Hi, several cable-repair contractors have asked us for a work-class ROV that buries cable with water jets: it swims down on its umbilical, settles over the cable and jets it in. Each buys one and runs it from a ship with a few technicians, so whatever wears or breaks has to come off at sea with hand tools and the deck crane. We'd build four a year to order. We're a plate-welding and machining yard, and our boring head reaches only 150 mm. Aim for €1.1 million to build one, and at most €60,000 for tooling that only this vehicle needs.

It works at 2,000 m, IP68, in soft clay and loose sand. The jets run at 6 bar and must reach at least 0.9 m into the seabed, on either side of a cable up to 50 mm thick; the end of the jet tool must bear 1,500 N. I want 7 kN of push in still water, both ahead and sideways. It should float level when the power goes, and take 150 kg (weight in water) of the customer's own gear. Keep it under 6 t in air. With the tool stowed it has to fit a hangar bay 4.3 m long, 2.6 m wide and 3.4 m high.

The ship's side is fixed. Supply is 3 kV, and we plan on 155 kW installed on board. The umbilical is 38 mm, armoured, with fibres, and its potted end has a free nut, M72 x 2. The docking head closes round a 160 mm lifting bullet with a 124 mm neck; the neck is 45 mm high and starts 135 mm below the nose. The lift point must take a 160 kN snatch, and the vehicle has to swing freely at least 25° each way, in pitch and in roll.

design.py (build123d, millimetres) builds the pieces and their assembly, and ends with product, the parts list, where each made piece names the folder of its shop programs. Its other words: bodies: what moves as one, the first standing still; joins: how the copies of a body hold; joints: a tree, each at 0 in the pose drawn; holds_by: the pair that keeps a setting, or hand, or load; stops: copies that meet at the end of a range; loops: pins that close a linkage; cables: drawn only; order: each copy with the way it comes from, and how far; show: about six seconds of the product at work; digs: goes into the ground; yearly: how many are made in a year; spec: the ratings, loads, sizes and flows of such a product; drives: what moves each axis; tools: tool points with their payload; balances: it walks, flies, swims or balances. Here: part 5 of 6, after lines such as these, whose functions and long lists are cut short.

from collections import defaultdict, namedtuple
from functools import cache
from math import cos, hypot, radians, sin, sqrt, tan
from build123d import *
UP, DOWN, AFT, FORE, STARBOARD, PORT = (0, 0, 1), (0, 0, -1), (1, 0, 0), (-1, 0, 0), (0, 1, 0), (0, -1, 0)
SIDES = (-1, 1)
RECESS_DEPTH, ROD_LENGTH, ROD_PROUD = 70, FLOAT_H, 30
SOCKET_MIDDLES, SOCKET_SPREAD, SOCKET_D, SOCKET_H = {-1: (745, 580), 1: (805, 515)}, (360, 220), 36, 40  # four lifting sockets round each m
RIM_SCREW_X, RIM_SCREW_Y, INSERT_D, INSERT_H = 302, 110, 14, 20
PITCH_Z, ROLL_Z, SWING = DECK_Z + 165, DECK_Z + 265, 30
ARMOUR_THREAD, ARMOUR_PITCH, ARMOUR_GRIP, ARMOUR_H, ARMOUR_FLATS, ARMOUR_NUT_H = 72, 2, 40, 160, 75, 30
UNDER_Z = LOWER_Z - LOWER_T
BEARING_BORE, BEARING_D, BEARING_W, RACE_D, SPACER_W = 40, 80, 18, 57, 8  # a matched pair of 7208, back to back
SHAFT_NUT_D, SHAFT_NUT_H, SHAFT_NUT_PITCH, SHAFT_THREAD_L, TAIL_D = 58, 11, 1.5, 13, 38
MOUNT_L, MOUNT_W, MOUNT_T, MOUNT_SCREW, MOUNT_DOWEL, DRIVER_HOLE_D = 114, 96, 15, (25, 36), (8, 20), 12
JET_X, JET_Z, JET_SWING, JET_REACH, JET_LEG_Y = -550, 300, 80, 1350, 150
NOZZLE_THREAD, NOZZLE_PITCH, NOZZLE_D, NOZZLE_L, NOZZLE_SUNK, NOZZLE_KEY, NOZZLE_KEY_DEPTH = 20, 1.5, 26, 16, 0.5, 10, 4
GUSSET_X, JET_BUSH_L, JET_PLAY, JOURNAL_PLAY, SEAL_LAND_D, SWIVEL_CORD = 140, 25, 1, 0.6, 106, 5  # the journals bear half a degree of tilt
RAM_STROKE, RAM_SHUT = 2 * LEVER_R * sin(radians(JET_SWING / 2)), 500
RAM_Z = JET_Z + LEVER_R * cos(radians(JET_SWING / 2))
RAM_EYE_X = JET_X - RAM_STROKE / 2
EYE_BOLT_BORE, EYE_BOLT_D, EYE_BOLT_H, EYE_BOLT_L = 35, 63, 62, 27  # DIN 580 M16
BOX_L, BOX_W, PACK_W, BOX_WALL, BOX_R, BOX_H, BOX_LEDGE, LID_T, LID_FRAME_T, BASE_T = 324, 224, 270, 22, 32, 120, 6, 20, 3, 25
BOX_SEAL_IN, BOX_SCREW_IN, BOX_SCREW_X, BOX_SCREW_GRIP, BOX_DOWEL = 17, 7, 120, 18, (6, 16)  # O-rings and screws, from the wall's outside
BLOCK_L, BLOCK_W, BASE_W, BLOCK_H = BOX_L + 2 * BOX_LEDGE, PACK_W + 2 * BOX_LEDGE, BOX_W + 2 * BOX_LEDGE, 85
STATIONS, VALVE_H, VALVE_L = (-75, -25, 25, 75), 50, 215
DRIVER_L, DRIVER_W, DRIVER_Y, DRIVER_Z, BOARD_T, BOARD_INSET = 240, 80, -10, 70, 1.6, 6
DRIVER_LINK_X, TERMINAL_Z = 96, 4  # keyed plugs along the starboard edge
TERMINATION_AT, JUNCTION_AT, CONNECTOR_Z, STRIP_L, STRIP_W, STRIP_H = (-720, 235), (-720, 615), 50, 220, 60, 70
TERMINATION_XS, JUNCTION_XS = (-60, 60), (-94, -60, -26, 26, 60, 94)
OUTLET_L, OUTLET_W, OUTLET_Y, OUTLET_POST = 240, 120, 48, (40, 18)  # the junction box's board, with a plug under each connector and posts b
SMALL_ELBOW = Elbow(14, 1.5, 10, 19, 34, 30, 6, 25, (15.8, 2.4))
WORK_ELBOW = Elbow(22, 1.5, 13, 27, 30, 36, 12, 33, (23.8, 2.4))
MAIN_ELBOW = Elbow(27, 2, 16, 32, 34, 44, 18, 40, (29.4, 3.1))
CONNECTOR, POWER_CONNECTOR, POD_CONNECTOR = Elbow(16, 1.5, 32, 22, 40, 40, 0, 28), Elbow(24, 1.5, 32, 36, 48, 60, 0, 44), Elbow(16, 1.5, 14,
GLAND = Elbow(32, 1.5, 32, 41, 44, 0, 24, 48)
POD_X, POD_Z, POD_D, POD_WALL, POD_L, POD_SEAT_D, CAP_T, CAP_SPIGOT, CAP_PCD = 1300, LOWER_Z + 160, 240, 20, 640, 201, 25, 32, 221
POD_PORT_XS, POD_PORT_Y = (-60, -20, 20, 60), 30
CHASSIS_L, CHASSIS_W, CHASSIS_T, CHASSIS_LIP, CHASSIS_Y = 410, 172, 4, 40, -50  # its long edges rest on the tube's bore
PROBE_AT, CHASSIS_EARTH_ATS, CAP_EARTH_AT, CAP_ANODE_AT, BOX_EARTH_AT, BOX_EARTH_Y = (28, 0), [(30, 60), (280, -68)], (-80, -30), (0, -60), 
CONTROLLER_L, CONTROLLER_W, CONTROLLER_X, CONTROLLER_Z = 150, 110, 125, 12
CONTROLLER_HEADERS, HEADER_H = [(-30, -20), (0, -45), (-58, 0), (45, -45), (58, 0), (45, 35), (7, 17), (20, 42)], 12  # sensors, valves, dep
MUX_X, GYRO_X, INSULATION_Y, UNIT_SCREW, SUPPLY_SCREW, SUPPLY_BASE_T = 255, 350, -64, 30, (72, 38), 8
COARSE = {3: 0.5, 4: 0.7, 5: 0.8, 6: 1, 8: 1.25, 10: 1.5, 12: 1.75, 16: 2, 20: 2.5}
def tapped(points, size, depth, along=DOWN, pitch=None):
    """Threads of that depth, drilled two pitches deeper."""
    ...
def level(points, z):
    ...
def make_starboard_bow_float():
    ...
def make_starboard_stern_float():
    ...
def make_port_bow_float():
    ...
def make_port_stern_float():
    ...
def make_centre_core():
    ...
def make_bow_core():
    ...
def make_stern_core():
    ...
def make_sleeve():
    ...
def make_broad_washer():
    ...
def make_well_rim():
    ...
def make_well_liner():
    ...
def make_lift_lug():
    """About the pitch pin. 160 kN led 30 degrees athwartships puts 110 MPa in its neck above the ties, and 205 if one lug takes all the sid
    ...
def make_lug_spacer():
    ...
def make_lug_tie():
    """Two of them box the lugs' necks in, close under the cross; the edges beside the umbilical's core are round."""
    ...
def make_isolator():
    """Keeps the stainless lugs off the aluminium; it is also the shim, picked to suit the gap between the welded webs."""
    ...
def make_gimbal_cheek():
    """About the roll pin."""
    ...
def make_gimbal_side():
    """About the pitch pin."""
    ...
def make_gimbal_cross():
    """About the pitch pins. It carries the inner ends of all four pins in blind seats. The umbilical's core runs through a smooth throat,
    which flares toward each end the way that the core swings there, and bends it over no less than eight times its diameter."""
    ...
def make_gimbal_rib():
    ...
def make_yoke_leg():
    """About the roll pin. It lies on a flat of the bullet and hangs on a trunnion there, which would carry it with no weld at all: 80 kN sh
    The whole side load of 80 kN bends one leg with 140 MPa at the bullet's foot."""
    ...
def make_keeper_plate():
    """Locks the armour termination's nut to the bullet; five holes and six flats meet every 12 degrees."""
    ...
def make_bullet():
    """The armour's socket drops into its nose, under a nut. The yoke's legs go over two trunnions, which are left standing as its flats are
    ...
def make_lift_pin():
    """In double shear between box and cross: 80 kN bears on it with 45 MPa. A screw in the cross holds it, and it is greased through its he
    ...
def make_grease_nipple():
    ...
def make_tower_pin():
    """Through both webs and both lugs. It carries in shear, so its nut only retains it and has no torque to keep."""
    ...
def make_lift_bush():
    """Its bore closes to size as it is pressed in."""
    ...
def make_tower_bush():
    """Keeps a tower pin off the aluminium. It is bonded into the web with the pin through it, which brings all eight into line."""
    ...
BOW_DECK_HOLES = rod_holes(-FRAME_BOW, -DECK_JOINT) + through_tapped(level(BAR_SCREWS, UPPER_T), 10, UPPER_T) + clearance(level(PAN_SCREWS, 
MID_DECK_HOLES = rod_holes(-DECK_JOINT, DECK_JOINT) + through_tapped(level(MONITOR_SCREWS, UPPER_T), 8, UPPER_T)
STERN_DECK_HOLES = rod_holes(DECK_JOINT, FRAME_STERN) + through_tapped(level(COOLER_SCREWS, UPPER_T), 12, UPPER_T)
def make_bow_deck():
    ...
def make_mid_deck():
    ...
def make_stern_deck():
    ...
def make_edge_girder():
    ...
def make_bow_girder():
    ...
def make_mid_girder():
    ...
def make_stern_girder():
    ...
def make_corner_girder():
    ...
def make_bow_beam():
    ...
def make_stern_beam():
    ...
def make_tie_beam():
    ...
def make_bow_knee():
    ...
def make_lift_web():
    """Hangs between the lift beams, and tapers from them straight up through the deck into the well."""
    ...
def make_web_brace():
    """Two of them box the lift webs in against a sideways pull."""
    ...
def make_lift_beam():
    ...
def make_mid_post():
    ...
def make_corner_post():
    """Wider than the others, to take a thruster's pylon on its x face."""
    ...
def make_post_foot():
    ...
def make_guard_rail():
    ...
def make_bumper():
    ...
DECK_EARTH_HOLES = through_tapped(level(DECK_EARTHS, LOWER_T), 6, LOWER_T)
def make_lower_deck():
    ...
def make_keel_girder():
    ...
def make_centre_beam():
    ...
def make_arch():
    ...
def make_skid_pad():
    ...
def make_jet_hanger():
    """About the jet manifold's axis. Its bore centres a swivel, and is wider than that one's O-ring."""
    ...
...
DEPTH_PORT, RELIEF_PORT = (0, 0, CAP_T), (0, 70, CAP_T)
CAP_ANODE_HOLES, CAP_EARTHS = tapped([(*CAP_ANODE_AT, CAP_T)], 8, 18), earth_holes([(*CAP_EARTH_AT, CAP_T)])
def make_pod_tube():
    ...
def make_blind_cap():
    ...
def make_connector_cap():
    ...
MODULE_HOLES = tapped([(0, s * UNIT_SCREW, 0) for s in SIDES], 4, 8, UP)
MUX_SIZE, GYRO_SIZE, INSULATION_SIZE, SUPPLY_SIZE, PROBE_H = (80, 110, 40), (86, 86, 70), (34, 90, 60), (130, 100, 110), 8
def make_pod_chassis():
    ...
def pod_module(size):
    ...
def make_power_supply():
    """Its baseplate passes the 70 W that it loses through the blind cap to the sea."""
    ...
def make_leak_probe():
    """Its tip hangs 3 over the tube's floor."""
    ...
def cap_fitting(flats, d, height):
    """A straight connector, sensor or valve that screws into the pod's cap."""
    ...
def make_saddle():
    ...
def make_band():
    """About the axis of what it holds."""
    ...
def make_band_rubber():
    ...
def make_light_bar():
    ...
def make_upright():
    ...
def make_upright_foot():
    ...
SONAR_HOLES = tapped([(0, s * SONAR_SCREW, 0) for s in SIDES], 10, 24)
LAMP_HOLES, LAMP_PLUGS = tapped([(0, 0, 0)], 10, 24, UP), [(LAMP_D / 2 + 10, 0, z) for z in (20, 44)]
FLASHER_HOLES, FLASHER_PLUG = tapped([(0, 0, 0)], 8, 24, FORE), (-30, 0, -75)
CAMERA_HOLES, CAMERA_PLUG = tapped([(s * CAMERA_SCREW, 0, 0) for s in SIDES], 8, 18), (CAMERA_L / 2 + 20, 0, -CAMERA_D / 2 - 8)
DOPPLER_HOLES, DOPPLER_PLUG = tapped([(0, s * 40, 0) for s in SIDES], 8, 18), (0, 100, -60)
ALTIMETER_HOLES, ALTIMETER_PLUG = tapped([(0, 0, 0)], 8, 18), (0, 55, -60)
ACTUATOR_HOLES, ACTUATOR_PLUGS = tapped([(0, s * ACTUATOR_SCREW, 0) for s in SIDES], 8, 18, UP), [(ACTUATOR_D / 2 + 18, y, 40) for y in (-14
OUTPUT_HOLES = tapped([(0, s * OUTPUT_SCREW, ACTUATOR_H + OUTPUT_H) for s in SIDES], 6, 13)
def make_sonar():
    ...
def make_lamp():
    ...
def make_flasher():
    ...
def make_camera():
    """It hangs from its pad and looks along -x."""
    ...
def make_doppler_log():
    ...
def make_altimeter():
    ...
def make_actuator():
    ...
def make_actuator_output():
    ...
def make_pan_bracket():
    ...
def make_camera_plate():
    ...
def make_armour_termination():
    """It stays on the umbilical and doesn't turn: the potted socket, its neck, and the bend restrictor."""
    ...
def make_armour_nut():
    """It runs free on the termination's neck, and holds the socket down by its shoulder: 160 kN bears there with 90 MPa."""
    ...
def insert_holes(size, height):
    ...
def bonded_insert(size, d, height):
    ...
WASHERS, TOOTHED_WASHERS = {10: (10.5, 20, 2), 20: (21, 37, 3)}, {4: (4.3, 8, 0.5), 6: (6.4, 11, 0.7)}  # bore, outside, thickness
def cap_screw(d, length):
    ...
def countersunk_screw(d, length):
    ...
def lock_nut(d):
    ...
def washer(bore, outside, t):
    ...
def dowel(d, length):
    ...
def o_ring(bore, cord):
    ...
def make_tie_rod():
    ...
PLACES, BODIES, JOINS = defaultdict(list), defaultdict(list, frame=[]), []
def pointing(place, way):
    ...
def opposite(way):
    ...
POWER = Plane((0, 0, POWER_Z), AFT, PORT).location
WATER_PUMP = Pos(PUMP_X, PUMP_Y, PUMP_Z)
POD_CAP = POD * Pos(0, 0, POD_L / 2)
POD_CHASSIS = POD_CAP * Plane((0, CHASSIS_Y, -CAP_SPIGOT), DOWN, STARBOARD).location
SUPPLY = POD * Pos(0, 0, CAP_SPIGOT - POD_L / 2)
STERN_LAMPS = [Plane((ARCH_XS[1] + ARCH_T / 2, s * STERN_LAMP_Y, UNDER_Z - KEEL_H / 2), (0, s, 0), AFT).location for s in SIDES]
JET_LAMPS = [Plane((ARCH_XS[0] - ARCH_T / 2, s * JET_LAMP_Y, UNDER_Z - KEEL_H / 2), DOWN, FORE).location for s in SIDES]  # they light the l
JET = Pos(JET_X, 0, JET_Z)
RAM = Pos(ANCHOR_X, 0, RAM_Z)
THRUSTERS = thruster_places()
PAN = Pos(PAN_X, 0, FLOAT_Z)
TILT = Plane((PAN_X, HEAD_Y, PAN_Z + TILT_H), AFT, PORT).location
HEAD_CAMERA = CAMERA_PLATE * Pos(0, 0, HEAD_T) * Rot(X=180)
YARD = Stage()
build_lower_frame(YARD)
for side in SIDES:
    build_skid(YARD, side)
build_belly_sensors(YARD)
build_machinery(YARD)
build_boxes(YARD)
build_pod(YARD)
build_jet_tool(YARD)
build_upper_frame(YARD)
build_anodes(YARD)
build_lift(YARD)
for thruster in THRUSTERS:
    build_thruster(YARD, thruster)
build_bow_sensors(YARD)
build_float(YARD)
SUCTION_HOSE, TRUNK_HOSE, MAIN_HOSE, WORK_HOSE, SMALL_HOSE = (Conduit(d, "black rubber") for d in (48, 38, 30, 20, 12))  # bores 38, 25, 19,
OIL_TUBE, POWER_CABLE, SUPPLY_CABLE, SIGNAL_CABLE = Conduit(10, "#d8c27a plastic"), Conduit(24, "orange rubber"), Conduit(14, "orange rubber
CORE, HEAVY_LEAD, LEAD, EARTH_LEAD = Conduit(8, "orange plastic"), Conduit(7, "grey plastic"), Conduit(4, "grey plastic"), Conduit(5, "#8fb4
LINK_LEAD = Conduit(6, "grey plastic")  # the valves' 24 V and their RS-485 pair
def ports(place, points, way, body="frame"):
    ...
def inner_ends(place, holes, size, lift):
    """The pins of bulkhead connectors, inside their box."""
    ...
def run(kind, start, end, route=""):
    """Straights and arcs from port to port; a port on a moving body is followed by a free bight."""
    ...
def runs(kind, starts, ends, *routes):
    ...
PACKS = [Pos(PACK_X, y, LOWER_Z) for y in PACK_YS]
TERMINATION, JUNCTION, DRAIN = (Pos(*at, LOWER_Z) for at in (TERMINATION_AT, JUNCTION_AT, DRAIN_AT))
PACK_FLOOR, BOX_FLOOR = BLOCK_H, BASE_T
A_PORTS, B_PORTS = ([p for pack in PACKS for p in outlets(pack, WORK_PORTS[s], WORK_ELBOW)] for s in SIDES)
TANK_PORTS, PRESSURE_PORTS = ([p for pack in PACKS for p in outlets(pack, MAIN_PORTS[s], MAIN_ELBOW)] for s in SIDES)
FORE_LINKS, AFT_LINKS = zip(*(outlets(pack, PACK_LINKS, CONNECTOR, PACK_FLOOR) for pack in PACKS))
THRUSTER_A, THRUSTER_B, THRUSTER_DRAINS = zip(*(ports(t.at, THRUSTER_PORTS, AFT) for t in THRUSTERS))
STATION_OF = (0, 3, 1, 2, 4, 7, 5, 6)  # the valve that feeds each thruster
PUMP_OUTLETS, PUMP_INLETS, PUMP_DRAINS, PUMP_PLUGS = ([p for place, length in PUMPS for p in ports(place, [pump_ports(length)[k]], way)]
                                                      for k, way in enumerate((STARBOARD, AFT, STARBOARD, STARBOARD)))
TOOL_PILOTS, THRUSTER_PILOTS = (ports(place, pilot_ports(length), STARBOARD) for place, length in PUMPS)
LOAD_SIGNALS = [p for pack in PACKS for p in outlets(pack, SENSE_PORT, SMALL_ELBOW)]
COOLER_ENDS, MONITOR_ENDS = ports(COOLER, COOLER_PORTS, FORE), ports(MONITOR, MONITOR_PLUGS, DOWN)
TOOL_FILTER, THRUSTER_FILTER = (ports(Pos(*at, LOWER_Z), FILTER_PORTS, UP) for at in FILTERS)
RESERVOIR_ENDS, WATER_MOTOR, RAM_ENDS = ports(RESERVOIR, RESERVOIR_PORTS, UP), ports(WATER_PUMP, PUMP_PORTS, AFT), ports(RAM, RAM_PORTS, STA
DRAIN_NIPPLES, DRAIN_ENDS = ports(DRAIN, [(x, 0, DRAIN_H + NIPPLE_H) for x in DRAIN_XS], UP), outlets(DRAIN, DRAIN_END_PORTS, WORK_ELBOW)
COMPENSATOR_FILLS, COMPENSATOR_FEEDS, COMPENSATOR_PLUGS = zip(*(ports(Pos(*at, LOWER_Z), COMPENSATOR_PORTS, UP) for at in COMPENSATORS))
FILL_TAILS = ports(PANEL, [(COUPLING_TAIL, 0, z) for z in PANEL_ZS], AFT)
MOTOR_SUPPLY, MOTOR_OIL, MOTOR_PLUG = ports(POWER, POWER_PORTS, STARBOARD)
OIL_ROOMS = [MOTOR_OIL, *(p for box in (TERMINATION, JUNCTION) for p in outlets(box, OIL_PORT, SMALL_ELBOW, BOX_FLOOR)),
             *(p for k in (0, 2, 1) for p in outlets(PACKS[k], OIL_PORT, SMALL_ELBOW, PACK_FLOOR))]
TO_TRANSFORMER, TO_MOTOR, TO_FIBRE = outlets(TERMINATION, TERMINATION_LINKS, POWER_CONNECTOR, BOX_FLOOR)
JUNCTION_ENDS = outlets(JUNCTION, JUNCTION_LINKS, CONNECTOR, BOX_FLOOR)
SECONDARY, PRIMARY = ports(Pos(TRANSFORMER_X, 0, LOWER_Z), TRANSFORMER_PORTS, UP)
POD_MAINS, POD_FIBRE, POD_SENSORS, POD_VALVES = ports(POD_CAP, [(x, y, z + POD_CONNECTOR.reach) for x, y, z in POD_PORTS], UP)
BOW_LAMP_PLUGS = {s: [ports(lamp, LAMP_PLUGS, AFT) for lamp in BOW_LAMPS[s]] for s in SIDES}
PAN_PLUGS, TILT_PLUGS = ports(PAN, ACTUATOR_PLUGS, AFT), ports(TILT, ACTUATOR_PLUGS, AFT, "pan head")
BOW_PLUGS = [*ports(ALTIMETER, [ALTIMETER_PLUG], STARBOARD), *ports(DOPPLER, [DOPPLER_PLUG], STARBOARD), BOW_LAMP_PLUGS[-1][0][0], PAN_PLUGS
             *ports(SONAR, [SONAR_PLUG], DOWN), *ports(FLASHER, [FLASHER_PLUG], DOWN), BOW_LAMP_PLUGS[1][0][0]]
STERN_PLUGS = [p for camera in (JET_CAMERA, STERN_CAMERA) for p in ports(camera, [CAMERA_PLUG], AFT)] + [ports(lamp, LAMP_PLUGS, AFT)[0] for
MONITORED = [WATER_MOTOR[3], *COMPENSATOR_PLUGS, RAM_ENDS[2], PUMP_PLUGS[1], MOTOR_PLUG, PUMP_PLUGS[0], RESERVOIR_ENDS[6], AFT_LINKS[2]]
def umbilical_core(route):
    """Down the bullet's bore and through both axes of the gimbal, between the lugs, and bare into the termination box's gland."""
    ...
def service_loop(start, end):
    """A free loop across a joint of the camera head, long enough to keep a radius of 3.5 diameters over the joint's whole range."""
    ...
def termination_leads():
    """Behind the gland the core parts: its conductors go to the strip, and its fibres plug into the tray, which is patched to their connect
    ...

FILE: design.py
def junction_leads():
    """The pod's cable ends in two plugs: power, and in the board's middle line the signals."""
    pins, board = inner_ends(JUNCTION, JUNCTION_LINKS, CONNECTOR, BOX_FLOOR), JUNCTION * Pos(0, 0, BASE_T + CONTROLLER_Z + BOARD_T)
    plugs = [(x, s * OUTLET_Y) for s in SIDES for x in JUNCTION_XS] + [(JUNCTION_XS[0], 0)]
    feed, *others = ports(board, level(plugs, HEADER_H), UP)
    return [run(HEAVY_LEAD, pins[0], feed, "y z"), *runs(LEAD, pins[1:] + pins[:1], others, *["y z"] * len(others))]


def pack_leads(pack):
    board = pack * Pos(0, DRIVER_Y, BLOCK_H + DRIVER_Z + BOARD_T + TERMINAL_Z)
    coils = ports(board, [(x, DRIVER_W / 2, 0) for x in STATIONS], STARBOARD)
    plugs = [p for x in STATIONS for p in ports(pack * Pos(x, 0, BLOCK_H), [VALVE_PLUG], UP)]
    links = ports(board, [(s * DRIVER_LINK_X, DRIVER_W / 2, 0) for s in SIDES], STARBOARD)
    return runs(LEAD, coils, plugs, *["y z"] * len(STATIONS)) + runs(LINK_LEAD, inner_ends(pack, PACK_LINKS, CONNECTOR, PACK_FLOOR), links)


def pod_leads():
    pins = ports(POD_CAP, [(x, y, CAP_T - POD_CONNECTOR.grip) for x, y, _ in (*POD_PORTS, DEPTH_PORT)], DOWN)
    mains, spare_mains, low_volts = ports(SUPPLY, level([(POD_PORT_XS[0], POD_PORT_Y), (POD_PORT_XS[1], 46), (45, 38)], SUPPLY_SIZE[2]), UP)
    fibre, serial, video = ports(POD_CHASSIS, [(MUX_X, y, CHASSIS_T + MUX_SIZE[2]) for y in (20, 0, -20)], UP)
    probe, earth, second_earth = ports(POD_CHASSIS, [(*PROBE_AT, CHASSIS_T + PROBE_H), *level(CHASSIS_EARTH_ATS, CHASSIS_T + TOOTHED_WASHERS[4][2] + 4)], UP)
    gyro = ports(POD_CHASSIS, [(GYRO_X - GYRO_SIZE[0] / 2, 35, 62)], FORE)
    watched, alarm, watch_earth = ports(POD_CHASSIS, [(GYRO_X + x, INSULATION_Y, CHASSIS_T + INSULATION_SIZE[2]) for x in (30, 0, -30)], UP)
    board = POD_CHASSIS * Pos(CONTROLLER_X, 0, CHASSIS_T + CONTROLLER_Z + BOARD_T)
    sensors, valves, depth, supply, multiplexer, attitude, leak, insulation = ports(board, level(CONTROLLER_HEADERS, HEADER_H), UP)
    return [*runs(HEAVY_LEAD, [pins[2], low_volts], [sensors, supply], "y z", "y z"), run(EARTH_LEAD, pins[0], earth, "y z"), run(LINK_LEAD, pins[3], valves, "y-270 xy z"),
            *runs(LEAD, [*pins[:3], pins[4], serial, *gyro, probe], [mains, fibre, video, depth, multiplexer, attitude, leak],
                  "", "y z", "y z", "y z", "z740 y z", "y z", "z720 x-1270 y x z"),
            *runs(LEAD, [watched, watch_earth, alarm], [spare_mains, second_earth, insulation], "z x y", "z755 xy z", "z775 x y z")]


def earth_leads():
    """From the umbilical's earth core to the termination box's base and wall, and on to the frame, which also takes the ship's lead on deck; from the frame to the pod's hull."""
    def studs(place, holes):
        return [p for h in holes for p in ports(place, [Vector(h.at) - Vector(h.along) * (TOOTHED_WASHERS[6][2] + 6)], opposite(h.along))]

    (inner, outer), (wall,), (cap,) = studs(TERMINATION, BASE_EARTHS), studs(TERMINATION * Pos(0, 0, BASE_T), WALL_EARTHS), studs(POD_CAP, CAP_EARTHS)
    terminal = ports(TERMINATION, [(0, STRIP_W / 2, BASE_T + CONNECTOR_Z)], STARBOARD)
    return runs(EARTH_LEAD, [*terminal, outer, wall, cap], [inner, wall, *studs(Pos(0, 0, UNDER_Z), DECK_EARTH_HOLES)], "y z", "x-520 z x", "x z", "y z")


# Oil: each pump draws from the reservoir and feeds its valve packs through a filter, and the oil returns through the cooler. Each valve is pressure-compensated, and
# passes its motor's pressure through a check valve into the manifold's sense gallery; a hose takes the highest to the pump, which holds 30 bar over it, 250 at most.
# A pilot hose from the tool pump turns the thruster pump's limit down from 140 kW to 110 as the tool pump rises to its own 40, so the two never ask more than the motor's 150.
# The thrusters share 303 L/min, and 258 at full pressure while jetting; the level ones at full speed take 218. The controller scales its commands to that, and serves depth first.
# The most heat, with one thruster at full speed and seven at 62%, is 78 kW. The motors' case drains meet in the drain block, and keep bearings and seals in oil.
# Every oil room has a relief to the sea, which opens at 0.8 bar if a valve weeps or a compensator is overfilled.
# Hoses and cables are strapped in bundles to posts and beams; straps left out
HOSES = [
    *runs(SUCTION_HOSE, RESERVOIR_ENDS[:2], PUMP_INLETS, "z1170 x440 y z x", "z1130 x450 y x z"),
    *runs(TRUNK_HOSE, PUMP_OUTLETS, [TOOL_FILTER[0], THRUSTER_FILTER[0]], "z1120 y x z", "x500 z1110 y x z"),
    *runs(MAIN_HOSE, [*THRUSTER_FILTER[1:], TOOL_FILTER[1]], PRESSURE_PORTS, "z1030 x730 y x z", "z1110 x730 y x z", "z1070 x730 y240 x y z"),
    *runs(MAIN_HOSE, [TANK_PORTS[k] for k in (0, 2, 1)], COOLER_ENDS[:3], "z840 x330 z1120 x1060 z y x", "z980 x910 z y280 x1260 y x", "z830 y x960 y370 z x1320 y x"),
    *runs(SUCTION_HOSE, COOLER_ENDS[3:], RESERVOIR_ENDS[2:3], "x z"),
    *runs(WORK_HOSE, [A_PORTS[k] for k in STATION_OF], THRUSTER_A,
          "z740 x500 z y x", "z850 y-750 z1160 y-610 z x y", "z760 y z x", "z760 x630 z x y", "z730 x450 y x-130 z x",
          "z900 y z x", "z760 x460 y650 z980 y850 x-1520 y z x", "z910 x1030 y440 z x y"),
    *runs(WORK_HOSE, [B_PORTS[k] for k in STATION_OF], THRUSTER_B,
          "z y x", "z900 y z x", "z980 y-720 x-1100 y-860 x-1520 y z x", "z930 y-490 x600 y-640 x z y",
          "z780 y880 x-40 z y x", "z850 y750 z1160 y610 z x y", "z760 y z620 x-550 z770 x-1550 z x", "z790 x630 z580 x z y"),
    *runs(WORK_HOSE, [A_PORTS[8], B_PORTS[8], DRAIN_ENDS[1], *PUMP_DRAINS], [*WATER_MOTOR[:2], *RESERVOIR_ENDS[3:6]],
          "z740 x520 y120 z490 x-490 z y x", "z790 x450 y z1050 x-300 z840 x-550 z x", "z730 x990 y360 z1000 x y z", "z1070 y-240 x y z",
          "x290 z1060 y340 x y z"),
    *runs(SMALL_HOSE, [*RAM_ENDS[:2], WATER_MOTOR[2]], [A_PORTS[9], B_PORTS[9], DRAIN_ENDS[0]],
          "y140 x50 z620 x490 y z760 x z", "y z630 y80 x470 z800 x y z", "x-450 y440 x y z"),
    *runs(SMALL_HOSE, [DRAIN_NIPPLES[k] for k in (2, 5, 3, 4, 1, 7, 0, 6)], THRUSTER_DRAINS,
          "z700 y430 x-170 y z x", "z750 y240 x1000 y-570 z x y", "z710 y-240 z1040 x-270 z y x", "z800 y540 x y-500 z y",
          "z yx", "z710 y600 x z y", "z710 y820 z960 x-1550 z y x", "z y590 x y"),
    *runs(SMALL_HOSE, [*LOAD_SIGNALS, TOOL_PILOTS[0]], [*THRUSTER_PILOTS[1:], TOOL_PILOTS[1], THRUSTER_PILOTS[0]],
          "z730 x290 z830 y z x", "z710 y z620 x200 z x", "z680 x450 y-410 x240 y z940 x z", "z940 x-180 y x120 z x"),
    *runs(OIL_TUBE, COMPENSATOR_FEEDS, OIL_ROOMS,
          "z1030 x y z", "z980 y x z", "z980 x y z", "z980 y-270 z1070 x y z", "z980 x580 z840 y x z", "z980 x y160 z770 y z"),
    *runs(OIL_TUBE, FILL_TAILS, COMPENSATOR_FILLS,
          "y-430 x z980 y z", "y-440 x-150 z980 y x z", "y-440 x110 z990 x-140 y x z", "y-440 x z980 y z", "y-190 z990 x y z",
          "y-290 z1090 x y z"),
]
WIRING = [
    umbilical_core("z1100 y x-1030 z x"),
    *runs(POWER_CABLE, [TO_MOTOR, TO_TRANSFORMER], [MOTOR_SUPPLY, PRIMARY], "z1000 x y z", "z1040 y280 x y z"),
    *runs(SUPPLY_CABLE, [SECONDARY, TO_FIBRE, JUNCTION_ENDS[0]], [POD_MAINS, POD_FIBRE, POD_SENSORS],
          "z1010 x z850 y-450 z y", "z860 y200 x y-450 z y", "z y-560 x y"),
    *runs(SIGNAL_CABLE, [POD_VALVES, AFT_LINKS[0], FORE_LINKS[1]], [FORE_LINKS[0], AFT_LINKS[1], FORE_LINKS[2]],
          "y-430 z1030 y x z", "z890 x1030 y x z", "z1040 y z"),
    *runs(SIGNAL_CABLE, MONITORED, MONITOR_ENDS,
          "x-440 y x z", "z1130 y-440 x y z", "z1100 x y z", "z1070 x-70 y x z", "z1010 y-440 x y z", "z980 x150 y x z", "z1250 x30 y-200 x y z",
          "y100 z600 x y z", "x140 z990 y z1150 x z", "z950 y z1220 x z", "z1010 y-430 z1240 x y z", "z930 x1120 y-370 z1130 x z1240 y z", "z910 y130 x250 y-470 x z1240 y z"),
    *runs(SIGNAL_CABLE, JUNCTION_ENDS[1:8], BOW_PLUGS,
          "z710 y390 x-900 y200 z580 x y-170 z y", "z730 y360 x-1140 y170 z570 x z y", "z1240 y560 x y-400 z y", "z1350 y260 x-1460 z y x",
          "z1370 y x z", "z710 x-940 z1110 x z1390 y380 z1700 y z", "z730 y850 z960 x z1390 y400 z y"),
    *runs(SIGNAL_CABLE, JUNCTION_ENDS[8:], STERN_PLUGS,
          "z740 y580 x-50 z x750 y-110 x1000 y x", "z740 y650 x-500 z570 x1010 z410 y x1200 z x",
          "z730 x z410 y-390 z y", "z710 x120 z y690 x y"),
    *runs(SIGNAL_CABLE, [BOW_LAMP_PLUGS[s][0][1] for s in SIDES], [BOW_LAMP_PLUGS[s][1][1] for s in SIDES], "y-400 z y", "y400 z y"),
    *runs(SIGNAL_CABLE, [ports(lamp, LAMP_PLUGS, AFT)[1] for lamp in STERN_LAMPS], [ports(lamp, LAMP_PLUGS, AFT)[0] for lamp in JET_LAMPS], *["y z390 x z"] * 2),
    service_loop(PAN_PLUGS[1], TILT_PLUGS[0]),
    service_loop(TILT_PLUGS[1], *ports(HEAD_CAMERA, [CAMERA_PLUG], AFT, "camera")),
    *termination_leads(),
    *junction_leads(),
    *[lead for pack in PACKS for lead in pack_leads(pack)],
    *pod_leads(),
    *earth_leads(),
]


def copies(name, piece):
    return [place * piece for place in PLACES[name]]


if __name__ == "__main__":
    assembly = Compound(children=[
        *copies("Lower deck", make_lower_deck()),  # Lower deck
        *copies("Centre beam", make_centre_beam()),  # Centre beam
        *copies("Ram lug", make_ram_lug()),  # Ram lug
        *copies("Ram knee", make_ram_knee()),  # Ram knee
        *copies("Ram stirrup", make_ram_stirrup()),  # Ram stirrup
        *copies("Fairlead", make_fairlead()),  # Fairlead
        *copies("Keel girder", make_keel_girder()),  # Keel girder
        *copies("Jet hanger", make_jet_hanger()),  # Jet hanger
        *copies("Hanger gusset", make_hanger_gusset()),  # Hanger gusset
        *copies("Arch", make_arch()),  # Arch
        *copies("Skid pad", make_skid_pad()),  # Skid pad
        *copies("Deck grommet", make_deck_grommet()),  # Deck grommet
        *copies("Skid sole", make_skid_sole()),  # Skid sole
        *copies("Skid web", make_skid_web()),  # Skid web
        *copies("Skid top", make_skid_top()),  # Skid top
        *copies("Wear strip", make_wear_strip()),  # Wear strip
        *copies("Anode", make_anode()),  # Anode
        *copies("Trim weight", make_trim_weight()),  # Trim weight
        *copies("Camera", make_camera()),  # Camera
        *copies("Doppler log", make_doppler_log()),  # Doppler log
        *copies("Altimeter", make_altimeter()),  # Altimeter
        *copies("Lamp", make_lamp()),  # Lamp
        *copies("Jet lamp", make_lamp()),  # Jet lamp
        *copies("Channel", make_channel()),  # Channel
        *copies("Power motor", make_power_motor()),  # Power motor
        *copies("Power rotor", make_power_rotor()),  # Power rotor
        *copies("Tool pump", make_tool_pump()),  # Tool pump
        *copies("Tool pump shaft", make_tool_pump_shaft()),  # Tool pump shaft
        *copies("Pump O-ring", o_ring(156, 2.5)),  # Pump O-ring
        *copies("Thruster pump", make_thruster_pump()),  # Thruster pump
        *copies("Thruster pump shaft", make_thruster_pump_shaft()),  # Thruster pump shaft
        *copies("Water pump", make_water_pump()),  # Water pump
        *copies("Impeller", make_impeller()),  # Impeller
        *copies("Transformer", make_transformer()),  # Transformer
        *copies("Filter", make_filter()),  # Filter
        *copies("Compensator", make_compensator()),  # Compensator
        *copies("Valve manifold", make_valve_manifold()),  # Valve manifold
        *copies("Work elbow", elbow(WORK_ELBOW)),  # Work elbow
        *copies("Main elbow", elbow(MAIN_ELBOW)),  # Main elbow
        *copies("Valve", make_valve()),  # Valve
        *copies("Long spacer", board_spacer(DRIVER_Z)),  # Long spacer
        *copies("Driver board", make_driver_board()),  # Driver board
        *copies("Box O-ring", box_o_ring(BOX_W)),  # Box O-ring
        *copies("Pack O-ring", box_o_ring(PACK_W)),  # Pack O-ring
        *copies("Pack wall", make_pack_wall()),  # Pack wall
        *copies("Connector", elbow(CONNECTOR)),  # Connector
        *copies("Connector nut", bulkhead_nut(CONNECTOR.thread, 22)),  # Connector nut
        *copies("Oil elbow", elbow(SMALL_ELBOW)),  # Oil elbow
        *copies("Oil relief", make_oil_relief()),  # Oil relief
        *copies("Box lid", make_box_lid()),  # Box lid
        *copies("Lid frame", make_lid_frame()),  # Lid frame
        *copies("Pack lid", make_pack_lid()),  # Pack lid
        *copies("Pack lid frame", make_pack_lid_frame()),  # Pack lid frame
        *copies("Bleed screw", cap_screw(6, 10)),  # Bleed screw
        *copies("Port plug", make_port_plug()),  # Port plug
        *copies("Box base", make_box_base()),  # Box base
        *copies("Terminal strip", make_terminal_strip()),  # Terminal strip
        *copies("Termination wall", make_termination_wall()),  # Termination wall
        *copies("Power connector", elbow(POWER_CONNECTOR)),  # Power connector
        *copies("Power connector nut", bulkhead_nut(POWER_CONNECTOR.thread, 32)),  # Power connector nut
        *copies("Cable gland", make_cable_gland()),  # Cable gland
        *copies("Cable gland nut", bulkhead_nut(GLAND.thread, GLAND.flats)),  # Cable gland nut
        *copies("Fibre tray", make_fibre_tray()),  # Fibre tray
        *copies("Junction wall", make_junction_wall()),  # Junction wall
        *copies("Outlet board", make_outlet_board()),  # Outlet board
        *copies("Drain block", make_drain_block()),  # Drain block
        *copies("Drain nipple", make_drain_nipple()),  # Drain nipple
        *copies("Fill panel", make_fill_panel()),  # Fill panel
        *copies("Coupling", make_coupling()),  # Coupling
        *copies("Coupling nut", bulkhead_nut(16, 24)),  # Coupling nut
        *copies("Pod chassis", make_pod_chassis()),  # Pod chassis
        *copies("Multiplexer", pod_module(MUX_SIZE)),  # Multiplexer
        *copies("Gyro", pod_module(GYRO_SIZE)),  # Gyro
        *copies("Insulation monitor", pod_module(INSULATION_SIZE)),  # Insulation monitor
        *copies("Power supply", make_power_supply()),  # Power supply
        *copies("Short spacer", board_spacer(CONTROLLER_Z)),  # Short spacer
        *copies("Controller board", make_controller_board()),  # Controller board
        *copies("Leak probe", make_leak_probe()),  # Leak probe
        *copies("Connector cap", make_connector_cap()),  # Connector cap
        *copies("Cap O-ring", o_ring(194.6, 4)),  # Cap O-ring
        *copies("Blind cap", make_blind_cap()),  # Blind cap
        *copies("Depth sensor", cap_fitting(24, 22, 40)),  # Depth sensor
        *copies("Pod connector", cap_fitting(POD_CONNECTOR.flats, 18, POD_CONNECTOR.reach)),  # Pod connector
        *copies("Relief valve", cap_fitting(22, 16, 24)),  # Relief valve
        *copies("Button anode", make_button_anode()),  # Button anode
        *copies("Pod tube", make_pod_tube()),  # Pod tube
        *copies("Saddle", make_saddle()),  # Saddle
        *copies("Reservoir", make_reservoir()),  # Reservoir
        *copies("Band rubber", make_band_rubber()),  # Band rubber
        *copies("Band", make_band()),  # Band
        *copies("Ram barrel", make_ram_barrel()),  # Ram barrel
        *copies("Ram rod", make_ram_rod()),  # Ram rod
        *copies("Ram bush", make_ram_bush()),  # Ram bush
        *copies("Ram pin", make_ram_pin()),  # Ram pin
        *copies("Shear pin", make_shear_pin()),  # Shear pin
        *copies("Broad washer", make_broad_washer()),  # Broad washer
        *copies("Jet manifold", make_jet_manifold()),  # Jet manifold
        *copies("Manifold hub", make_manifold_hub()),  # Manifold hub
        *copies("Leg stub", make_leg_stub()),  # Leg stub
        *copies("Stub flange", make_stub_flange()),  # Stub flange
        *copies("Jet lever", make_jet_lever()),  # Jet lever
        *copies("Jet horn", make_jet_horn()),  # Jet horn
        *copies("Eye bolt", make_eye_bolt()),  # Eye bolt
        *copies("Jet bush", make_jet_bush()),  # Jet bush
        *copies("Swivel", make_swivel()),  # Swivel
        *copies("Swivel O-ring", o_ring(SWIVEL_RING_D, SWIVEL_CORD)),  # Swivel O-ring
        *copies("Jet leg", make_jet_leg()),  # Jet leg
        *copies("Leg flange", make_leg_flange()),  # Leg flange
        *copies("Pipe flange", make_pipe_flange()),  # Pipe flange
        *copies("Leg tip", make_leg_tip()),  # Leg tip
        *copies("Nozzle", make_nozzle()),  # Nozzle
        *copies("Flange gasket", make_flange_gasket()),  # Flange gasket
        *copies("Blank flange", make_blank_flange()),  # Blank flange
        *copies("Feed pipe", make_feed_pipe()),  # Feed pipe
        *copies("Mid deck", make_mid_deck()),  # Mid deck
        *copies("Bow deck", make_bow_deck()),  # Bow deck
        *copies("Stern deck", make_stern_deck()),  # Stern deck
        *copies("Lift beam", make_lift_beam()),  # Lift beam
        *copies("Lift web", make_lift_web()),  # Lift web
        *copies("Web brace", make_web_brace()),  # Web brace
        *copies("Mid girder", make_mid_girder()),  # Mid girder
        *copies("Bow beam", make_bow_beam()),  # Bow beam
        *copies("Stern beam", make_stern_beam()),  # Stern beam
        *copies("Bow girder", make_bow_girder()),  # Bow girder
        *copies("Bow knee", make_bow_knee()),  # Bow knee
        *copies("Stern girder", make_stern_girder()),  # Stern girder
        *copies("Tie beam", make_tie_beam()),  # Tie beam
        *copies("Edge girder", make_edge_girder()),  # Edge girder
        *copies("Corner girder", make_corner_girder()),  # Corner girder
        *copies("Mid post", make_mid_post()),  # Mid post
        *copies("Post foot", make_post_foot()),  # Post foot
        *copies("Corner post", make_corner_post()),  # Corner post
        *copies("Guard rail", make_guard_rail()),  # Guard rail
        *copies("Hawse grommet", make_hawse_grommet()),  # Hawse grommet
        *copies("Bumper", make_bumper()),  # Bumper
        *copies("Oil cooler", make_oil_cooler()),  # Oil cooler
        *copies("Monitor", make_monitor()),  # Monitor
        *copies("Lift lug", make_lift_lug()),  # Lift lug
        *copies("Lug spacer", make_lug_spacer()),  # Lug spacer
        *copies("Lug tie", make_lug_tie()),  # Lug tie
        *copies("Lift bush", make_lift_bush()),  # Lift bush
        *copies("Isolator", make_isolator()),  # Isolator
        *copies("Tower bush", make_tower_bush()),  # Tower bush
        *copies("Tower pin", make_tower_pin()),  # Tower pin
        *copies("Gimbal cross", make_gimbal_cross()),  # Gimbal cross
        *copies("Gimbal rib", make_gimbal_rib()),  # Gimbal rib
        *copies("Gimbal cheek", make_gimbal_cheek()),  # Gimbal cheek
        *copies("Gimbal side", make_gimbal_side()),  # Gimbal side
        *copies("Lift pin", make_lift_pin()),  # Lift pin
        *copies("Grease nipple", make_grease_nipple()),  # Grease nipple
        *copies("Bullet", make_bullet()),  # Bullet

        *copies("Yoke leg", make_yoke_leg()),  # Yoke leg
        *copies("Armour termination", make_armour_termination()),  # Armour termination
        *copies("Armour nut", make_armour_nut()),  # Armour nut
        *copies("Keeper plate", make_keeper_plate()),  # Keeper plate
        *copies("Thruster housing", make_thruster_housing()),  # Thruster housing
        *copies("Propeller shaft", make_propeller_shaft()),  # Propeller shaft
        *copies("Bearing spacer", make_bearing_spacer()),  # Bearing spacer
        *copies("Bearing inner", make_bearing_inner()),  # Bearing inner
        *copies("Bearing outer", make_bearing_outer()),  # Bearing outer
        *copies("Shaft nut", make_shaft_nut()),  # Shaft nut
        *copies("Seal cover", make_seal_cover()),  # Seal cover
        *copies("Cover O-ring", o_ring(76, 2.5)),  # Cover O-ring
        *copies("Spider", make_spider()),  # Spider
        *copies("Seal seat", make_seal_seat()),  # Seal seat
        *copies("Seal head", make_seal_head()),  # Seal head
        *copies("Key", make_key()),  # Key
        *copies("Propeller", make_propeller()),  # Propeller
        *copies("Duct", make_duct()),  # Duct
        *copies("Guard", make_guard()),  # Guard
        *copies("Thruster motor", make_thruster_motor()),  # Thruster motor
        *copies("Thruster motor shaft", make_thruster_motor_shaft()),  # Thruster motor shaft
        *copies("Motor O-ring", o_ring(96, 2.5)),  # Motor O-ring
        *copies("Pylon", make_pylon()),  # Pylon
        *copies("Pylon flange", make_pylon_flange()),  # Pylon flange
        *copies("Light bar", make_light_bar()),  # Light bar
        *copies("Upright", make_upright()),  # Upright
        *copies("Upright foot", make_upright_foot()),  # Upright foot
        *copies("Sonar", make_sonar()),  # Sonar
        *copies("Flasher", make_flasher()),  # Flasher
        *copies("Actuator", make_actuator()),  # Actuator
        *copies("Actuator output", make_actuator_output()),  # Actuator output
        *copies("Pan bracket", make_pan_bracket()),  # Pan bracket
        *copies("Camera plate", make_camera_plate()),  # Camera plate
        *copies("Port bow float", make_port_bow_float()),  # Port bow float
        *copies("Centre core", make_centre_core()),  # Centre core
        *copies("Bow core", make_bow_core()),  # Bow core
        *copies("Sleeve", make_sleeve()),  # Sleeve
        *copies("Rim insert", bonded_insert(6, INSERT_D, INSERT_H)),  # Rim insert
        *copies("Deck socket", bonded_insert(16, SOCKET_D, SOCKET_H)),  # Deck socket
        *copies("Starboard bow float", make_starboard_bow_float()),  # Starboard bow float
        *copies("Port stern float", make_port_stern_float()),  # Port stern float
        *copies("Stern core", make_stern_core()),  # Stern core
        *copies("Starboard stern float", make_starboard_stern_float()),  # Starboard stern float
        *copies("Tie rod", make_tie_rod()),  # Tie rod
        *copies("Well rim", make_well_rim()),  # Well rim
        *copies("Well liner", make_well_liner()),  # Well liner
        *copies("Countersunk M6x16", countersunk_screw(6, 16)),  # Countersunk M6x16
        *copies("Nut M10", lock_nut(10)),  # Nut M10
        *copies("Nut M16", lock_nut(16)),  # Nut M16
        *copies("Nut M20", lock_nut(20)),  # Nut M20
        *copies("Screw M4x8", cap_screw(4, 8)),  # Screw M4x8
        *copies("Screw M4x10", cap_screw(4, 10)),  # Screw M4x10
        *copies("Screw M5x60", cap_screw(5, 60)),  # Screw M5x60
        *copies("Screw M6x12", cap_screw(6, 12)),  # Screw M6x12
        *copies("Screw M6x16", cap_screw(6, 16)),  # Screw M6x16
        *copies("Screw M6x20", cap_screw(6, 20)),  # Screw M6x20
        *copies("Screw M6x22", cap_screw(6, 22)),  # Screw M6x22
        *copies("Screw M6x25", cap_screw(6, 25)),  # Screw M6x25
        *copies("Screw M6x35", cap_screw(6, 35)),  # Screw M6x35
        *copies("Screw M6x40", cap_screw(6, 40)),  # Screw M6x40
        *copies("Screw M8x20", cap_screw(8, 20)),  # Screw M8x20
        *copies("Screw M8x25", cap_screw(8, 25)),  # Screw M8x25
        *copies("Screw M8x30", cap_screw(8, 30)),  # Screw M8x30
        *copies("Screw M8x35", cap_screw(8, 35)),  # Screw M8x35
        *copies("Screw M10x25", cap_screw(10, 25)),  # Screw M10x25
        *copies("Screw M10x30", cap_screw(10, 30)),  # Screw M10x30
        *copies("Screw M10x35", cap_screw(10, 35)),  # Screw M10x35
        *copies("Screw M10x40", cap_screw(10, 40)),  # Screw M10x40
        *copies("Screw M10x45", cap_screw(10, 45)),  # Screw M10x45
        *copies("Screw M10x70", cap_screw(10, 70)),  # Screw M10x70
        *copies("Screw M12x25", cap_screw(12, 25)),  # Screw M12x25
        *copies("Screw M12x45", cap_screw(12, 45)),  # Screw M12x45
        *copies("Screw M12x50", cap_screw(12, 50)),  # Screw M12x50
        *copies("Screw M16x35", cap_screw(16, 35)),  # Screw M16x35
        *copies("Screw M16x40", cap_screw(16, 40)),  # Screw M16x40
        *copies("Screw M16x45", cap_screw(16, 45)),  # Screw M16x45
        *copies("Screw M16x60", cap_screw(16, 60)),  # Screw M16x60
        *copies("Screw M16x80", cap_screw(16, 80)),  # Screw M16x80
        *copies("Screw M16x100", cap_screw(16, 100)),  # Screw M16x100
        *copies("Screw M16x200", cap_screw(16, 200)),  # Screw M16x200
        *copies("Washer M20", washer(*WASHERS[20])),  # Washer M20
        *copies("Washer M10", washer(*WASHERS[10])),  # Washer M10
        *copies("Toothed washer M4", washer(*TOOTHED_WASHERS[4])),  # Toothed washer M4
        *copies("Toothed washer M6", washer(*TOOTHED_WASHERS[6])),  # Toothed washer M6
        *copies("Dowel 6x16", dowel(*BOX_DOWEL)),  # Dowel 6x16
        *copies("Dowel 8x20", dowel(*MOUNT_DOWEL)),  # Dowel 8x20
    ])


# ================================================================ product
PLATE, SECTION, STAINLESS = "aluminium 5052-H32", "aluminium 6061-T6", "stainless steel 316"
YELLOW, FRAME_GREY, ANODISED, BLACK = "#e2950e paint", "#b9bcb8 paint", "#26282b anodised aluminium", "black plastic"
DUPLEX = "duplex stainless steel 1.4462, yield 450 MPa, certificate EN 10204 3.1"


def made(material, finish, *names, **order):
    return {name: {"folder": name.lower().replace(" ", "_"), "material": material, "finish": finish, **order} for name in names}


def inner_threads(holes):
    return [{"male": False, "d": h.thread, "pitch": h.pitch, "from": h.at, "to": tuple(a + h.thread_depth * w for a, w in zip(h.at, h.along))} for h in holes if h.thread]


def outer_thread(size, pitch, length):
    return [{"male": True, "d": size, "pitch": pitch, "from": (0, 0, 0), "to": (0, 0, -length)}]


def bought(name, kg, finish, material=SECTION, holes=(), male=None):
    """male: (size, pitch, length) of a thread that points to -z."""
    threads = inner_threads(holes) + (outer_thread(*male) if male else [])
    return {"bought": name, "grams": round(1000 * kg, 1), "finish": finish, "material": material, **({"threads": threads} if threads else {})}


def standard(name):
    return {"bought": name, "material": STAINLESS, "finish": "stainless steel"}


def rubber_ring(size):
    return {"bought": f"ORING {size}", "material": "rubber NBR", "finish": "black rubber"}


THRUSTER_MOTOR = "axial-piston hydraulic motor 32 cm3, 250 bar, ISO 3019-2 size 100, keyed 25 mm shaft without lip seal"
POWER_MOTOR = "oil-filled subsea induction motor 3000 V 150 kW 1770 rpm, with winding thermometers and water detector"
THRUSTER_PUMP_NAME, TOOL_PUMP_NAME = (f"variable axial-piston pump {size} cm3 with load-sensing control, {power}, pressure sensor and a relief valve at 250 bar, ISO 3019-2 size 160"
                                      for size, power in ((180, "a cross-sensing power limit of 140 to 110 kW"), (71, "a power limit of 40 kW")))
WATER_PUMP_NAME = "centrifugal water pump 1900 L/min 6 bar with 28 cm3 hydraulic motor, pressure sensor and wedge-wire strainer"
CYLINDER = "hydraulic cylinder 63/32 x 244 with position transducer and a 250 bar valve block that reduces, holds and relieves at 85 bar"
ACTUATOR = "oil-filled rotary actuator 24 V 30 W, 20 N m, with gear, brake and absolute encoder"
BEARING = "angular-contact ball bearing 7208 BEGAP, 40 x 80 x 18, matched for light preload in pairs"
FACE_SEAL = "mechanical face seal 40 mm, silicon carbide faces in a rubber cup and sprung rubber bellows"
TERMINATION_NAME = f"potted armour termination for a 38 mm umbilical, with a free-running nut M{ARMOUR_THREAD}x{ARMOUR_PITCH} and a bend restrictor"
THRUSTER_NAMES = [t.name for t in THRUSTERS]


def spin(turns):
    """Ahead and down; the level stern thrusters face aft, and so turn the other way."""
    return {name: 360 * turns * (-1 if name.endswith("stern thruster") else 1) for name in THRUSTER_NAMES} | {"power pack": 360 * turns}


product = {
    "name": "Jet trenching ROV",
    "yearly": 4,
    "pieces": {
        **made("foam", YELLOW, "Port bow float", "Starboard bow float", "Port stern float", "Starboard stern float"),  # the paint is sprayed polyurea
        **made("foam", "#e9e2cf plastic", "Centre core", "Bow core", "Stern core"),
        **made("phenolic laminate", "#4b3a1e plastic", "Sleeve", "Tower bush"),
        **made(PLATE, FRAME_GREY, "Lower deck", "Keel girder", "Centre beam", "Arch", "Skid pad", "Jet hanger", "Hanger gusset", "Ram lug", "Ram knee", "Ram stirrup",
               "Skid sole", "Skid web", "Skid top",
               "Lift beam", "Lift web", "Web brace", "Edge girder", "Bow girder", "Mid girder", "Stern girder", "Corner girder", "Bow beam", "Stern beam",
               "Tie beam", "Bow knee", "Post foot", "Upright foot", "Pylon flange"),
        **{name: made(PLATE, FRAME_GREY, name)[name] | {"threads": inner_threads(holes)}
           for name, holes in (("Bow deck", BOW_DECK_HOLES), ("Mid deck", MID_DECK_HOLES), ("Stern deck", STERN_DECK_HOLES))},
        **made(SECTION, FRAME_GREY, "Mid post", "Corner post", "Guard rail", "Light bar", "Upright", "Channel", "Pylon", "Fairlead"),
        **made(SECTION, ANODISED, "Duct", "Thruster housing", "Seal cover", "Valve manifold", "Box base", "Pack wall", "Termination wall", "Junction wall", "Drain block",
               "Blind cap", "Connector cap"),
        **made(SECTION, "aluminium", "Pod tube", "Bearing spacer"),
        **made(PLATE, "aluminium", "Spider", "Guard", "Pod chassis", "Pan bracket", "Camera plate"),
        **made(STAINLESS, "#4c5048 paint", "Lift lug", "Lug spacer", "Lug tie", "Yoke leg", "Bullet", "Lift pin", grade=DUPLEX),
        **made(STAINLESS, "#dcded6 paint", "Gimbal cheek", "Gimbal side", "Gimbal cross", "Gimbal rib", grade=DUPLEX),
        **made(STAINLESS, "stainless steel", "Tower pin", "Ram pin", grade=DUPLEX),
        **made(STAINLESS, "stainless steel", "Well rim", "Well liner", "Broad washer", "Propeller shaft", "Jet manifold", "Manifold hub", "Swivel", "Pipe flange", "Stub flange", "Blank flange",
               "Leg stub", "Feed pipe", "Jet lever", "Jet horn", "Fill panel", "Band", "Lid frame", "Pack lid frame", "Leg flange", "Keeper plate"),
        **{name: made(STAINLESS, "stainless steel", name)[name] | {"threads": threads}
           for name, threads in (("Jet leg", inner_threads(JET_LEG_HOLES)), ("Leg tip", inner_threads(LEG_TIP_HOLES)), ("Nozzle", outer_thread(NOZZLE_THREAD, NOZZLE_PITCH, NOZZLE_L)))},
        **made("phosphor bronze", "bronze", "Propeller", "Lift bush", "Shear pin"),
        **made("acetal (POM)", BLACK, "Jet bush", "Isolator", "Saddle"),
        **made("HDPE", BLACK, "Bumper", "Wear strip"),
        **made("rubber NBR", "black rubber", "Flange gasket"),
        **made("acrylic", "clear", "Box lid", "Pack lid"),
        **made("FR4", "green plastic", "Driver board", "Controller board", "Outlet board"),
        "Thruster motor": bought(THRUSTER_MOTOR, 8, "dark grey paint", "cast iron"),
        "Thruster motor shaft": bought(THRUSTER_MOTOR, 2, "steel", "alloy steel 42CrMo4"),
        "Bearing inner": bought(BEARING, 0.15, "steel", "bearing steel 100Cr6"),
        "Bearing outer": bought(BEARING, 0.22, "steel", "bearing steel 100Cr6"),
        "Shaft nut": bought("bearing lock nut KMK 8, M40x1.5, with locking insert", 0.11, "steel", "steel C45", tapped([(0, 0, 0)], BEARING_BORE, SHAFT_NUT_H, UP, SHAFT_NUT_PITCH)),
        "Seal seat": bought(FACE_SEAL, 0.05, "black rubber", "rubber NBR"),
        "Seal head": bought(FACE_SEAL, 0.17, "black rubber", "rubber NBR"),
        "Key": bought("parallel key DIN 6885 A 8x7x50", 0.021, "stainless steel", STAINLESS),
        "Power motor": bought(POWER_MOTOR, 400, "#2f3b46 paint", holes=POWER_MOTOR_HOLES),
        "Power rotor": bought(POWER_MOTOR, 165, "steel", "steel C45"),
        "Thruster pump": bought(THRUSTER_PUMP_NAME, 68, "dark grey paint", "cast iron"),
        "Thruster pump shaft": bought(THRUSTER_PUMP_NAME, 20, "steel", "alloy steel 42CrMo4"),
        "Tool pump": bought(TOOL_PUMP_NAME, 34, "dark grey paint", "cast iron"),
        "Tool pump shaft": bought(TOOL_PUMP_NAME, 9, "steel", "alloy steel 42CrMo4"),
        "Water pump": bought(WATER_PUMP_NAME, 125, "stainless steel", STAINLESS, WATER_PUMP_HOLES),
        "Impeller": bought(WATER_PUMP_NAME, 11, "stainless steel", STAINLESS),
        "Ram barrel": bought(CYLINDER, 10, "stainless steel", STAINLESS),
        "Ram rod": bought(CYLINDER, 3.4, "chrome", STAINLESS),
        "Ram bush": bought("PTFE-lined plain bush 25 x 32 x 30", 0.08, "bronze", "phosphor bronze"),
        "Eye bolt": bought("eye bolt DIN 580 M16", 0.29, "stainless steel", STAINLESS, male=(16, COARSE[16], EYE_BOLT_L)),
        "Valve": bought("pressure-compensated proportional 4/3 valve ISO 4401-03 with a load-sense port and its check valve, 80 L/min, coils 24 V 0.81 A, sprung to a centre that opens A and B to tank",
                        2.4, "steel", "steel C45"),
        "Reservoir": bought("spring-loaded oil reservoir 25 L, 0.5 bar, with level and temperature sensors, bleed and fill coupling", 52, ANODISED, holes=RESERVOIR_RELIEF_PORT),
        "Oil cooler": bought("submerged tube-bank oil cooler 90 kW, 400 L/min, with cold bypass", 70, "stainless steel", STAINLESS),
        "Monitor": bought("potted subsea I/O module 24 V 50 W, RS-485, 14 keyed sockets for sensors and proportional coils", 4, BLACK),
        "Filter": bought("pressure filter 10 um, 250 bar, with bypass and two outlets, one of them sold plugged", 14, "dark grey paint", "steel C45", CAN_FOOT),
        "Compensator": bought("rolling-diaphragm compensator 2.7 L, 0.5 bar, with level sensor", 7, BLACK, "acetal (POM)", CAN_FOOT),
        "Transformer": bought("oil-filled subsea transformer 3000 V to 230 V, 5 kVA, with earthed screen, a floating secondary fused at 10 A in both legs, and its own bellows and relief",
                              85, "#2f3b46 paint", STAINLESS, TRANSFORMER_HOLES),
        "Oil elbow": bought("adjustable elbow ISO 6149 M14x1.5", 0.1, "stainless steel", STAINLESS, male=SMALL_ELBOW[:3]),
        "Work elbow": bought("adjustable elbow ISO 6149 M22x1.5", 0.2, "stainless steel", STAINLESS, male=WORK_ELBOW[:3]),
        "Main elbow": bought("adjustable elbow ISO 6149 M27x2", 0.3, "stainless steel", STAINLESS, male=MAIN_ELBOW[:3]),
        "Port plug": bought("port plug ISO 6149 M22x1.5", 0.055, "stainless steel", STAINLESS, male=WORK_ELBOW[:3]),
        "Drain nipple": bought("hose nipple ISO 6149 M14x1.5", 0.05, "stainless steel", STAINLESS, male=SMALL_ELBOW[:3]),
        "Coupling": bought("quick coupling M16x1.5", 0.11, "stainless steel", STAINLESS, male=(16, 1.5, 14)),
        **{name: bought(f"bulkhead nut M{size}x1.5", kg, "stainless steel", STAINLESS, tapped([(0, 0, 0)], size, BULKHEAD_NUT_H, UP, 1.5))
           for name, size, kg in (("Coupling nut", 16, 0.018), ("Connector nut", CONNECTOR.thread, 0.014), ("Power connector nut", POWER_CONNECTOR.thread, 0.028),
                                  ("Cable gland nut", GLAND.thread, 0.04))},
        "Bleed screw": bought("sealing screw M6x10 with an O-ring in its head", 0.005, "stainless steel", STAINLESS, male=(6, 1, 10)),
        "Grease nipple": bought("flush grease nipple DIN 3405 M6", 0.002, "stainless steel", STAINLESS, male=(6, 1, 6)),
        **{f"Toothed washer M{size}": bought(f"serrated washer DIN 6798 A for M{size}", kg, "stainless steel", STAINLESS) for size, kg in ((4, 0.0001), (6, 0.0003))},
        "Leak probe": bought("two-wire leak probe M4", 0.006, "stainless steel", STAINLESS, male=(4, 0.7, 6)),
        "Connector": bought("keyed subsea bulkhead connector M16x1.5 with right-angle plug, 300 V 25 A, with data pairs", 0.14, "black rubber", STAINLESS, male=CONNECTOR[:3]),
        "Pod connector": bought("keyed subsea bulkhead connector M16x1.5 with straight plug, 300 V 25 A, with data pairs or fibres", 0.1, "black rubber", STAINLESS, male=POD_CONNECTOR[:3]),
        "Relief valve": bought("housing relief valve M16x1.5, opens at 0.7 bar, with pull vent and vacuum-test port", 0.06, "stainless steel", STAINLESS, male=POD_CONNECTOR[:3]),
        "Power connector": bought("keyed subsea bulkhead connector M24x1.5 with right-angle plug, 3300 V 50 A and fibres", 0.5, "black rubber", STAINLESS, male=POWER_CONNECTOR[:3]),
        "Cable gland": bought("cable gland M32x1.5 for 20 to 26 mm, oil-tight to 10 bar, with O-ring and clamping collet", 0.35, "stainless steel", STAINLESS, male=GLAND[:3]),
        "Oil relief": bought("subsea oil relief valve ISO 6149 M14x1.5, opens at 0.8 bar and passes 15 L/min at 1 bar", 0.07, "stainless steel", STAINLESS, male=SMALL_ELBOW[:3]),
        "Terminal strip": bought("terminal strip, 12 ways in four tiers, 3300 V 60 A under oil", 1.1, "#c9c2a6 plastic", "PA6"),
        "Fibre tray": bought("fibre patch tray with six ST couplers and room for spare fibre, for use under oil", 0.12, BLACK, "acetal (POM)"),
        "Long spacer": bought("hexagon spacer M4 x 70, male and female", 0.023, "stainless steel", STAINLESS, spacer_holes(DRIVER_Z), (4, 0.7, 6)),
        "Short spacer": bought("hexagon spacer M4 x 12, male and female", 0.004, "stainless steel", STAINLESS, spacer_holes(CONTROLLER_Z), (4, 0.7, 6)),
        "Multiplexer": bought("fibre multiplexer for video, Ethernet and RS-485, 24 V 10 W", 0.4, "aluminium", holes=MODULE_HOLES),
        "Gyro": bought("fibre-optic gyro and attitude sensor 24 V 6 W, RS-485", 0.8, "blue paint", holes=MODULE_HOLES),
        "Insulation monitor": bought("insulation monitor for a floating 230 V supply, 3 W, with an alarm contact that opens under 50 kilohm", 0.2, "grey plastic", "PC", MODULE_HOLES),
        "Power supply": bought("baseplate-cooled power supply 230 V to 24 V, 1000 W, fused, with keyed plugs", 2.2, "aluminium"),
        "Depth sensor": bought("digital depth sensor 250 bar, resolves 0.02 m, RS-485, M16x1.5", 0.14, "stainless steel", STAINLESS, male=POD_CONNECTOR[:3]),
        "Sonar": bought("multibeam imaging sonar 24 V 30 W", 11, BLACK, holes=SONAR_HOLES),
        "Flasher": bought("subsea flasher 24 V 3 W with standby cell", 0.45, BLACK, holes=FLASHER_HOLES),
        "Lamp": bought("subsea LED lamp 24 V 50 W, dimmed over RS-485", 0.8, BLACK, holes=LAMP_HOLES),
        "Jet lamp": bought("subsea LED flood lamp 24 V 25 W, 80 degree beam, dimmed over RS-485", 0.8, BLACK, holes=LAMP_HOLES),
        "Camera": bought("subsea colour camera 24 V 6 W", 1.5, BLACK, holes=CAMERA_HOLES),
        "Doppler log": bought("four-beam Doppler velocity log 24 V 10 W", 5, BLACK, holes=DOPPLER_HOLES),
        "Altimeter": bought("acoustic altimeter 24 V 2 W", 1, BLACK, holes=ALTIMETER_HOLES),
        "Actuator": bought(ACTUATOR, 1.7, BLACK, holes=ACTUATOR_HOLES),
        "Actuator output": bought(ACTUATOR, 0.5, "stainless steel", STAINLESS, OUTPUT_HOLES),
        "Armour termination": bought(TERMINATION_NAME, 2.9, "stainless steel", STAINLESS),
        "Armour nut": bought(TERMINATION_NAME, 1.4, "stainless steel", STAINLESS, male=(ARMOUR_THREAD, ARMOUR_PITCH, ARMOUR_GRIP)),
        "Rim insert": bought("bonded insert M6, 14 x 20", 0.02, "stainless steel", STAINLESS, insert_holes(6, INSERT_H)),
        "Deck socket": bought("bonded insert M16, 36 x 40", 0.26, "dark grey paint", STAINLESS, insert_holes(16, SOCKET_H)),
        "Anode": bought("zinc anode 1.4 kg", 1.4, "zinc", "zinc"),
        "Button anode": bought("zinc button anode 0.3 kg", 0.3, "zinc", "zinc"),
        "Trim weight": bought("lead trim weight 22 kg", 22, "dark grey paint", "lead"),
        "Band rubber": bought("rubber strip 40 x 3, cut to length", 0.06, "black rubber", "rubber NBR"),
        "Deck grommet": bought("rubber edge trim 22 x 4, cut to length", 0.045, "black rubber", "rubber CR"),
        "Hawse grommet": bought("rubber edge trim 17 x 4, cut to length", 0.06, "black rubber", "rubber CR"),
        "Box O-ring": bought("O-ring 295 x 3, laid round its groove", 0.008, "black rubber", "rubber NBR"),
        "Pack O-ring": bought("O-ring 324 x 3, laid round its groove", 0.009, "black rubber", "rubber NBR"),
        "Cover O-ring": rubber_ring("76x2.5"),
        "Motor O-ring": rubber_ring("96x2.5"),
        "Pump O-ring": rubber_ring("156x2.5"),
        "Swivel O-ring": rubber_ring("98x5"),
        "Cap O-ring": rubber_ring("194.6x4"),
        # Nuts are self-locking, and screws go into their tapped holes with thread-locking sealant, but for those of earths, anodes and thruster mounts.
        "Tie rod": standard(f"ROD M16x{ROD_LENGTH}"),
        **{f"Dowel {d}x{length}": standard(f"ISO2338 {d}x{length}") for d, length in (BOX_DOWEL, MOUNT_DOWEL)},
        **{name: standard(f"{norm} {name.split()[1]}") for kind, norm in (("Screw", "ISO4762"), ("Countersunk", "ISO10642"), ("Nut", "ISO7040"), ("Washer", "ISO7089"))
           for name in PLACES if name.startswith(kind + " M")},
    },
    "bodies": dict(BODIES),
    "joins": JOINS,
    "joints": [
        *[{"name": t.name, "type": "hinge", "on": "frame", "moves": t.name, "at": t.at.position, "axis": pointing(t.at, UP)} for t in THRUSTERS],
        {"name": "power pack", "type": "hinge", "on": "frame", "moves": "power rotor", "at": POWER.position, "axis": STARBOARD},
        {"name": "water pump", "type": "hinge", "on": "frame", "moves": "impeller", "at": WATER_PUMP.position, "axis": DOWN},
        # The umbilical's pull holds the bullet upright; slack, it leans to a stop.
        {"name": "lift pitch", "type": "hinge", "on": "frame", "moves": "gimbal", "at": (0, 0, PITCH_Z), "axis": STARBOARD, "range": [-SWING, SWING], "holds_by": "load"},
        {"name": "lift roll", "type": "hinge", "on": "gimbal", "moves": "bullet", "at": (0, 0, ROLL_Z), "axis": AFT, "range": [-SWING, SWING], "holds_by": "load"},
        {"name": "jet legs", "type": "hinge", "on": "frame", "moves": "jet legs", "at": JET.position, "axis": STARBOARD, "range": [0, JET_SWING]},
        {"name": "ram swing", "type": "hinge", "on": "frame", "moves": "ram barrel", "at": RAM.position, "axis": STARBOARD},
        {"name": "ram", "type": "slide", "on": "ram barrel", "moves": "ram rod", "at": RAM.position, "axis": AFT, "range": [0, RAM_STROKE]},
        {"name": "pan", "type": "hinge", "on": "frame", "moves": "pan head", "at": PAN.position, "axis": UP, "range": [-90, 90]},
        {"name": "tilt", "type": "hinge", "on": "pan head", "moves": "camera", "at": TILT.position, "axis": STARBOARD, "range": [-60, 60]},
    ],
    "loops": [{"between": ["ram rod", "jet legs"], "at": (RAM_EYE_X, 0, RAM_Z), "axis": STARBOARD}],
    "stops": [
        *[{"joint": "lift pitch", "at": s * SWING, "between": [f"Gimbal cheek-{k}", "Lift lug-1"]} for s, k in ((-1, 1), (1, 2))],
        *[{"joint": "lift roll", "at": s * SWING, "between": ["Yoke leg-1", f"Gimbal side-{k}"]} for s, k in ((-1, 2), (1, 1))],
    ],
    "drives": [
        *[{"joint": name, "by": [f"Thruster motor-{k}", f"Thruster motor shaft-{k}"], "rated": 95, "peak": 115, "speed": 10200} for k, name in enumerate(THRUSTER_NAMES, 1)],
        {"joint": "power pack", "by": ["Power motor-1", "Power rotor-1"], "rated": 810, "peak": 1600, "speed": 10620},
        {"joint": "water pump", "by": ["Water pump-1", "Impeller-1"], "rated": 95, "peak": 105, "speed": 16200},
        {"joint": "jet legs", "by": ["Ram barrel-1", "Ram rod-1"], "rated": 2860, "peak": 3850, "speed": 15, "brake": True},  # 19.7 kN pull and 26.5 kN push on the lever's least arm
        {"joint": "pan", "by": ["Actuator-1", "Actuator output-1"], "rated": 20, "peak": 30, "speed": 30, "brake": True},
        {"joint": "tilt", "by": ["Actuator-2", "Actuator output-2"], "rated": 20, "peak": 30, "speed": 30, "brake": True},
    ],
    "tools": [{"on": "Leg tip-1", "at": (JET_X + JET_REACH, -JET_LEG_Y, JET_Z), "payload_kg": 150}],
    "balances": True,
    "digs": [f"{piece}-{k + 1}" for piece in ("Jet leg", "Leg tip", "Nozzle") for k in range(len(PLACES[piece]))],
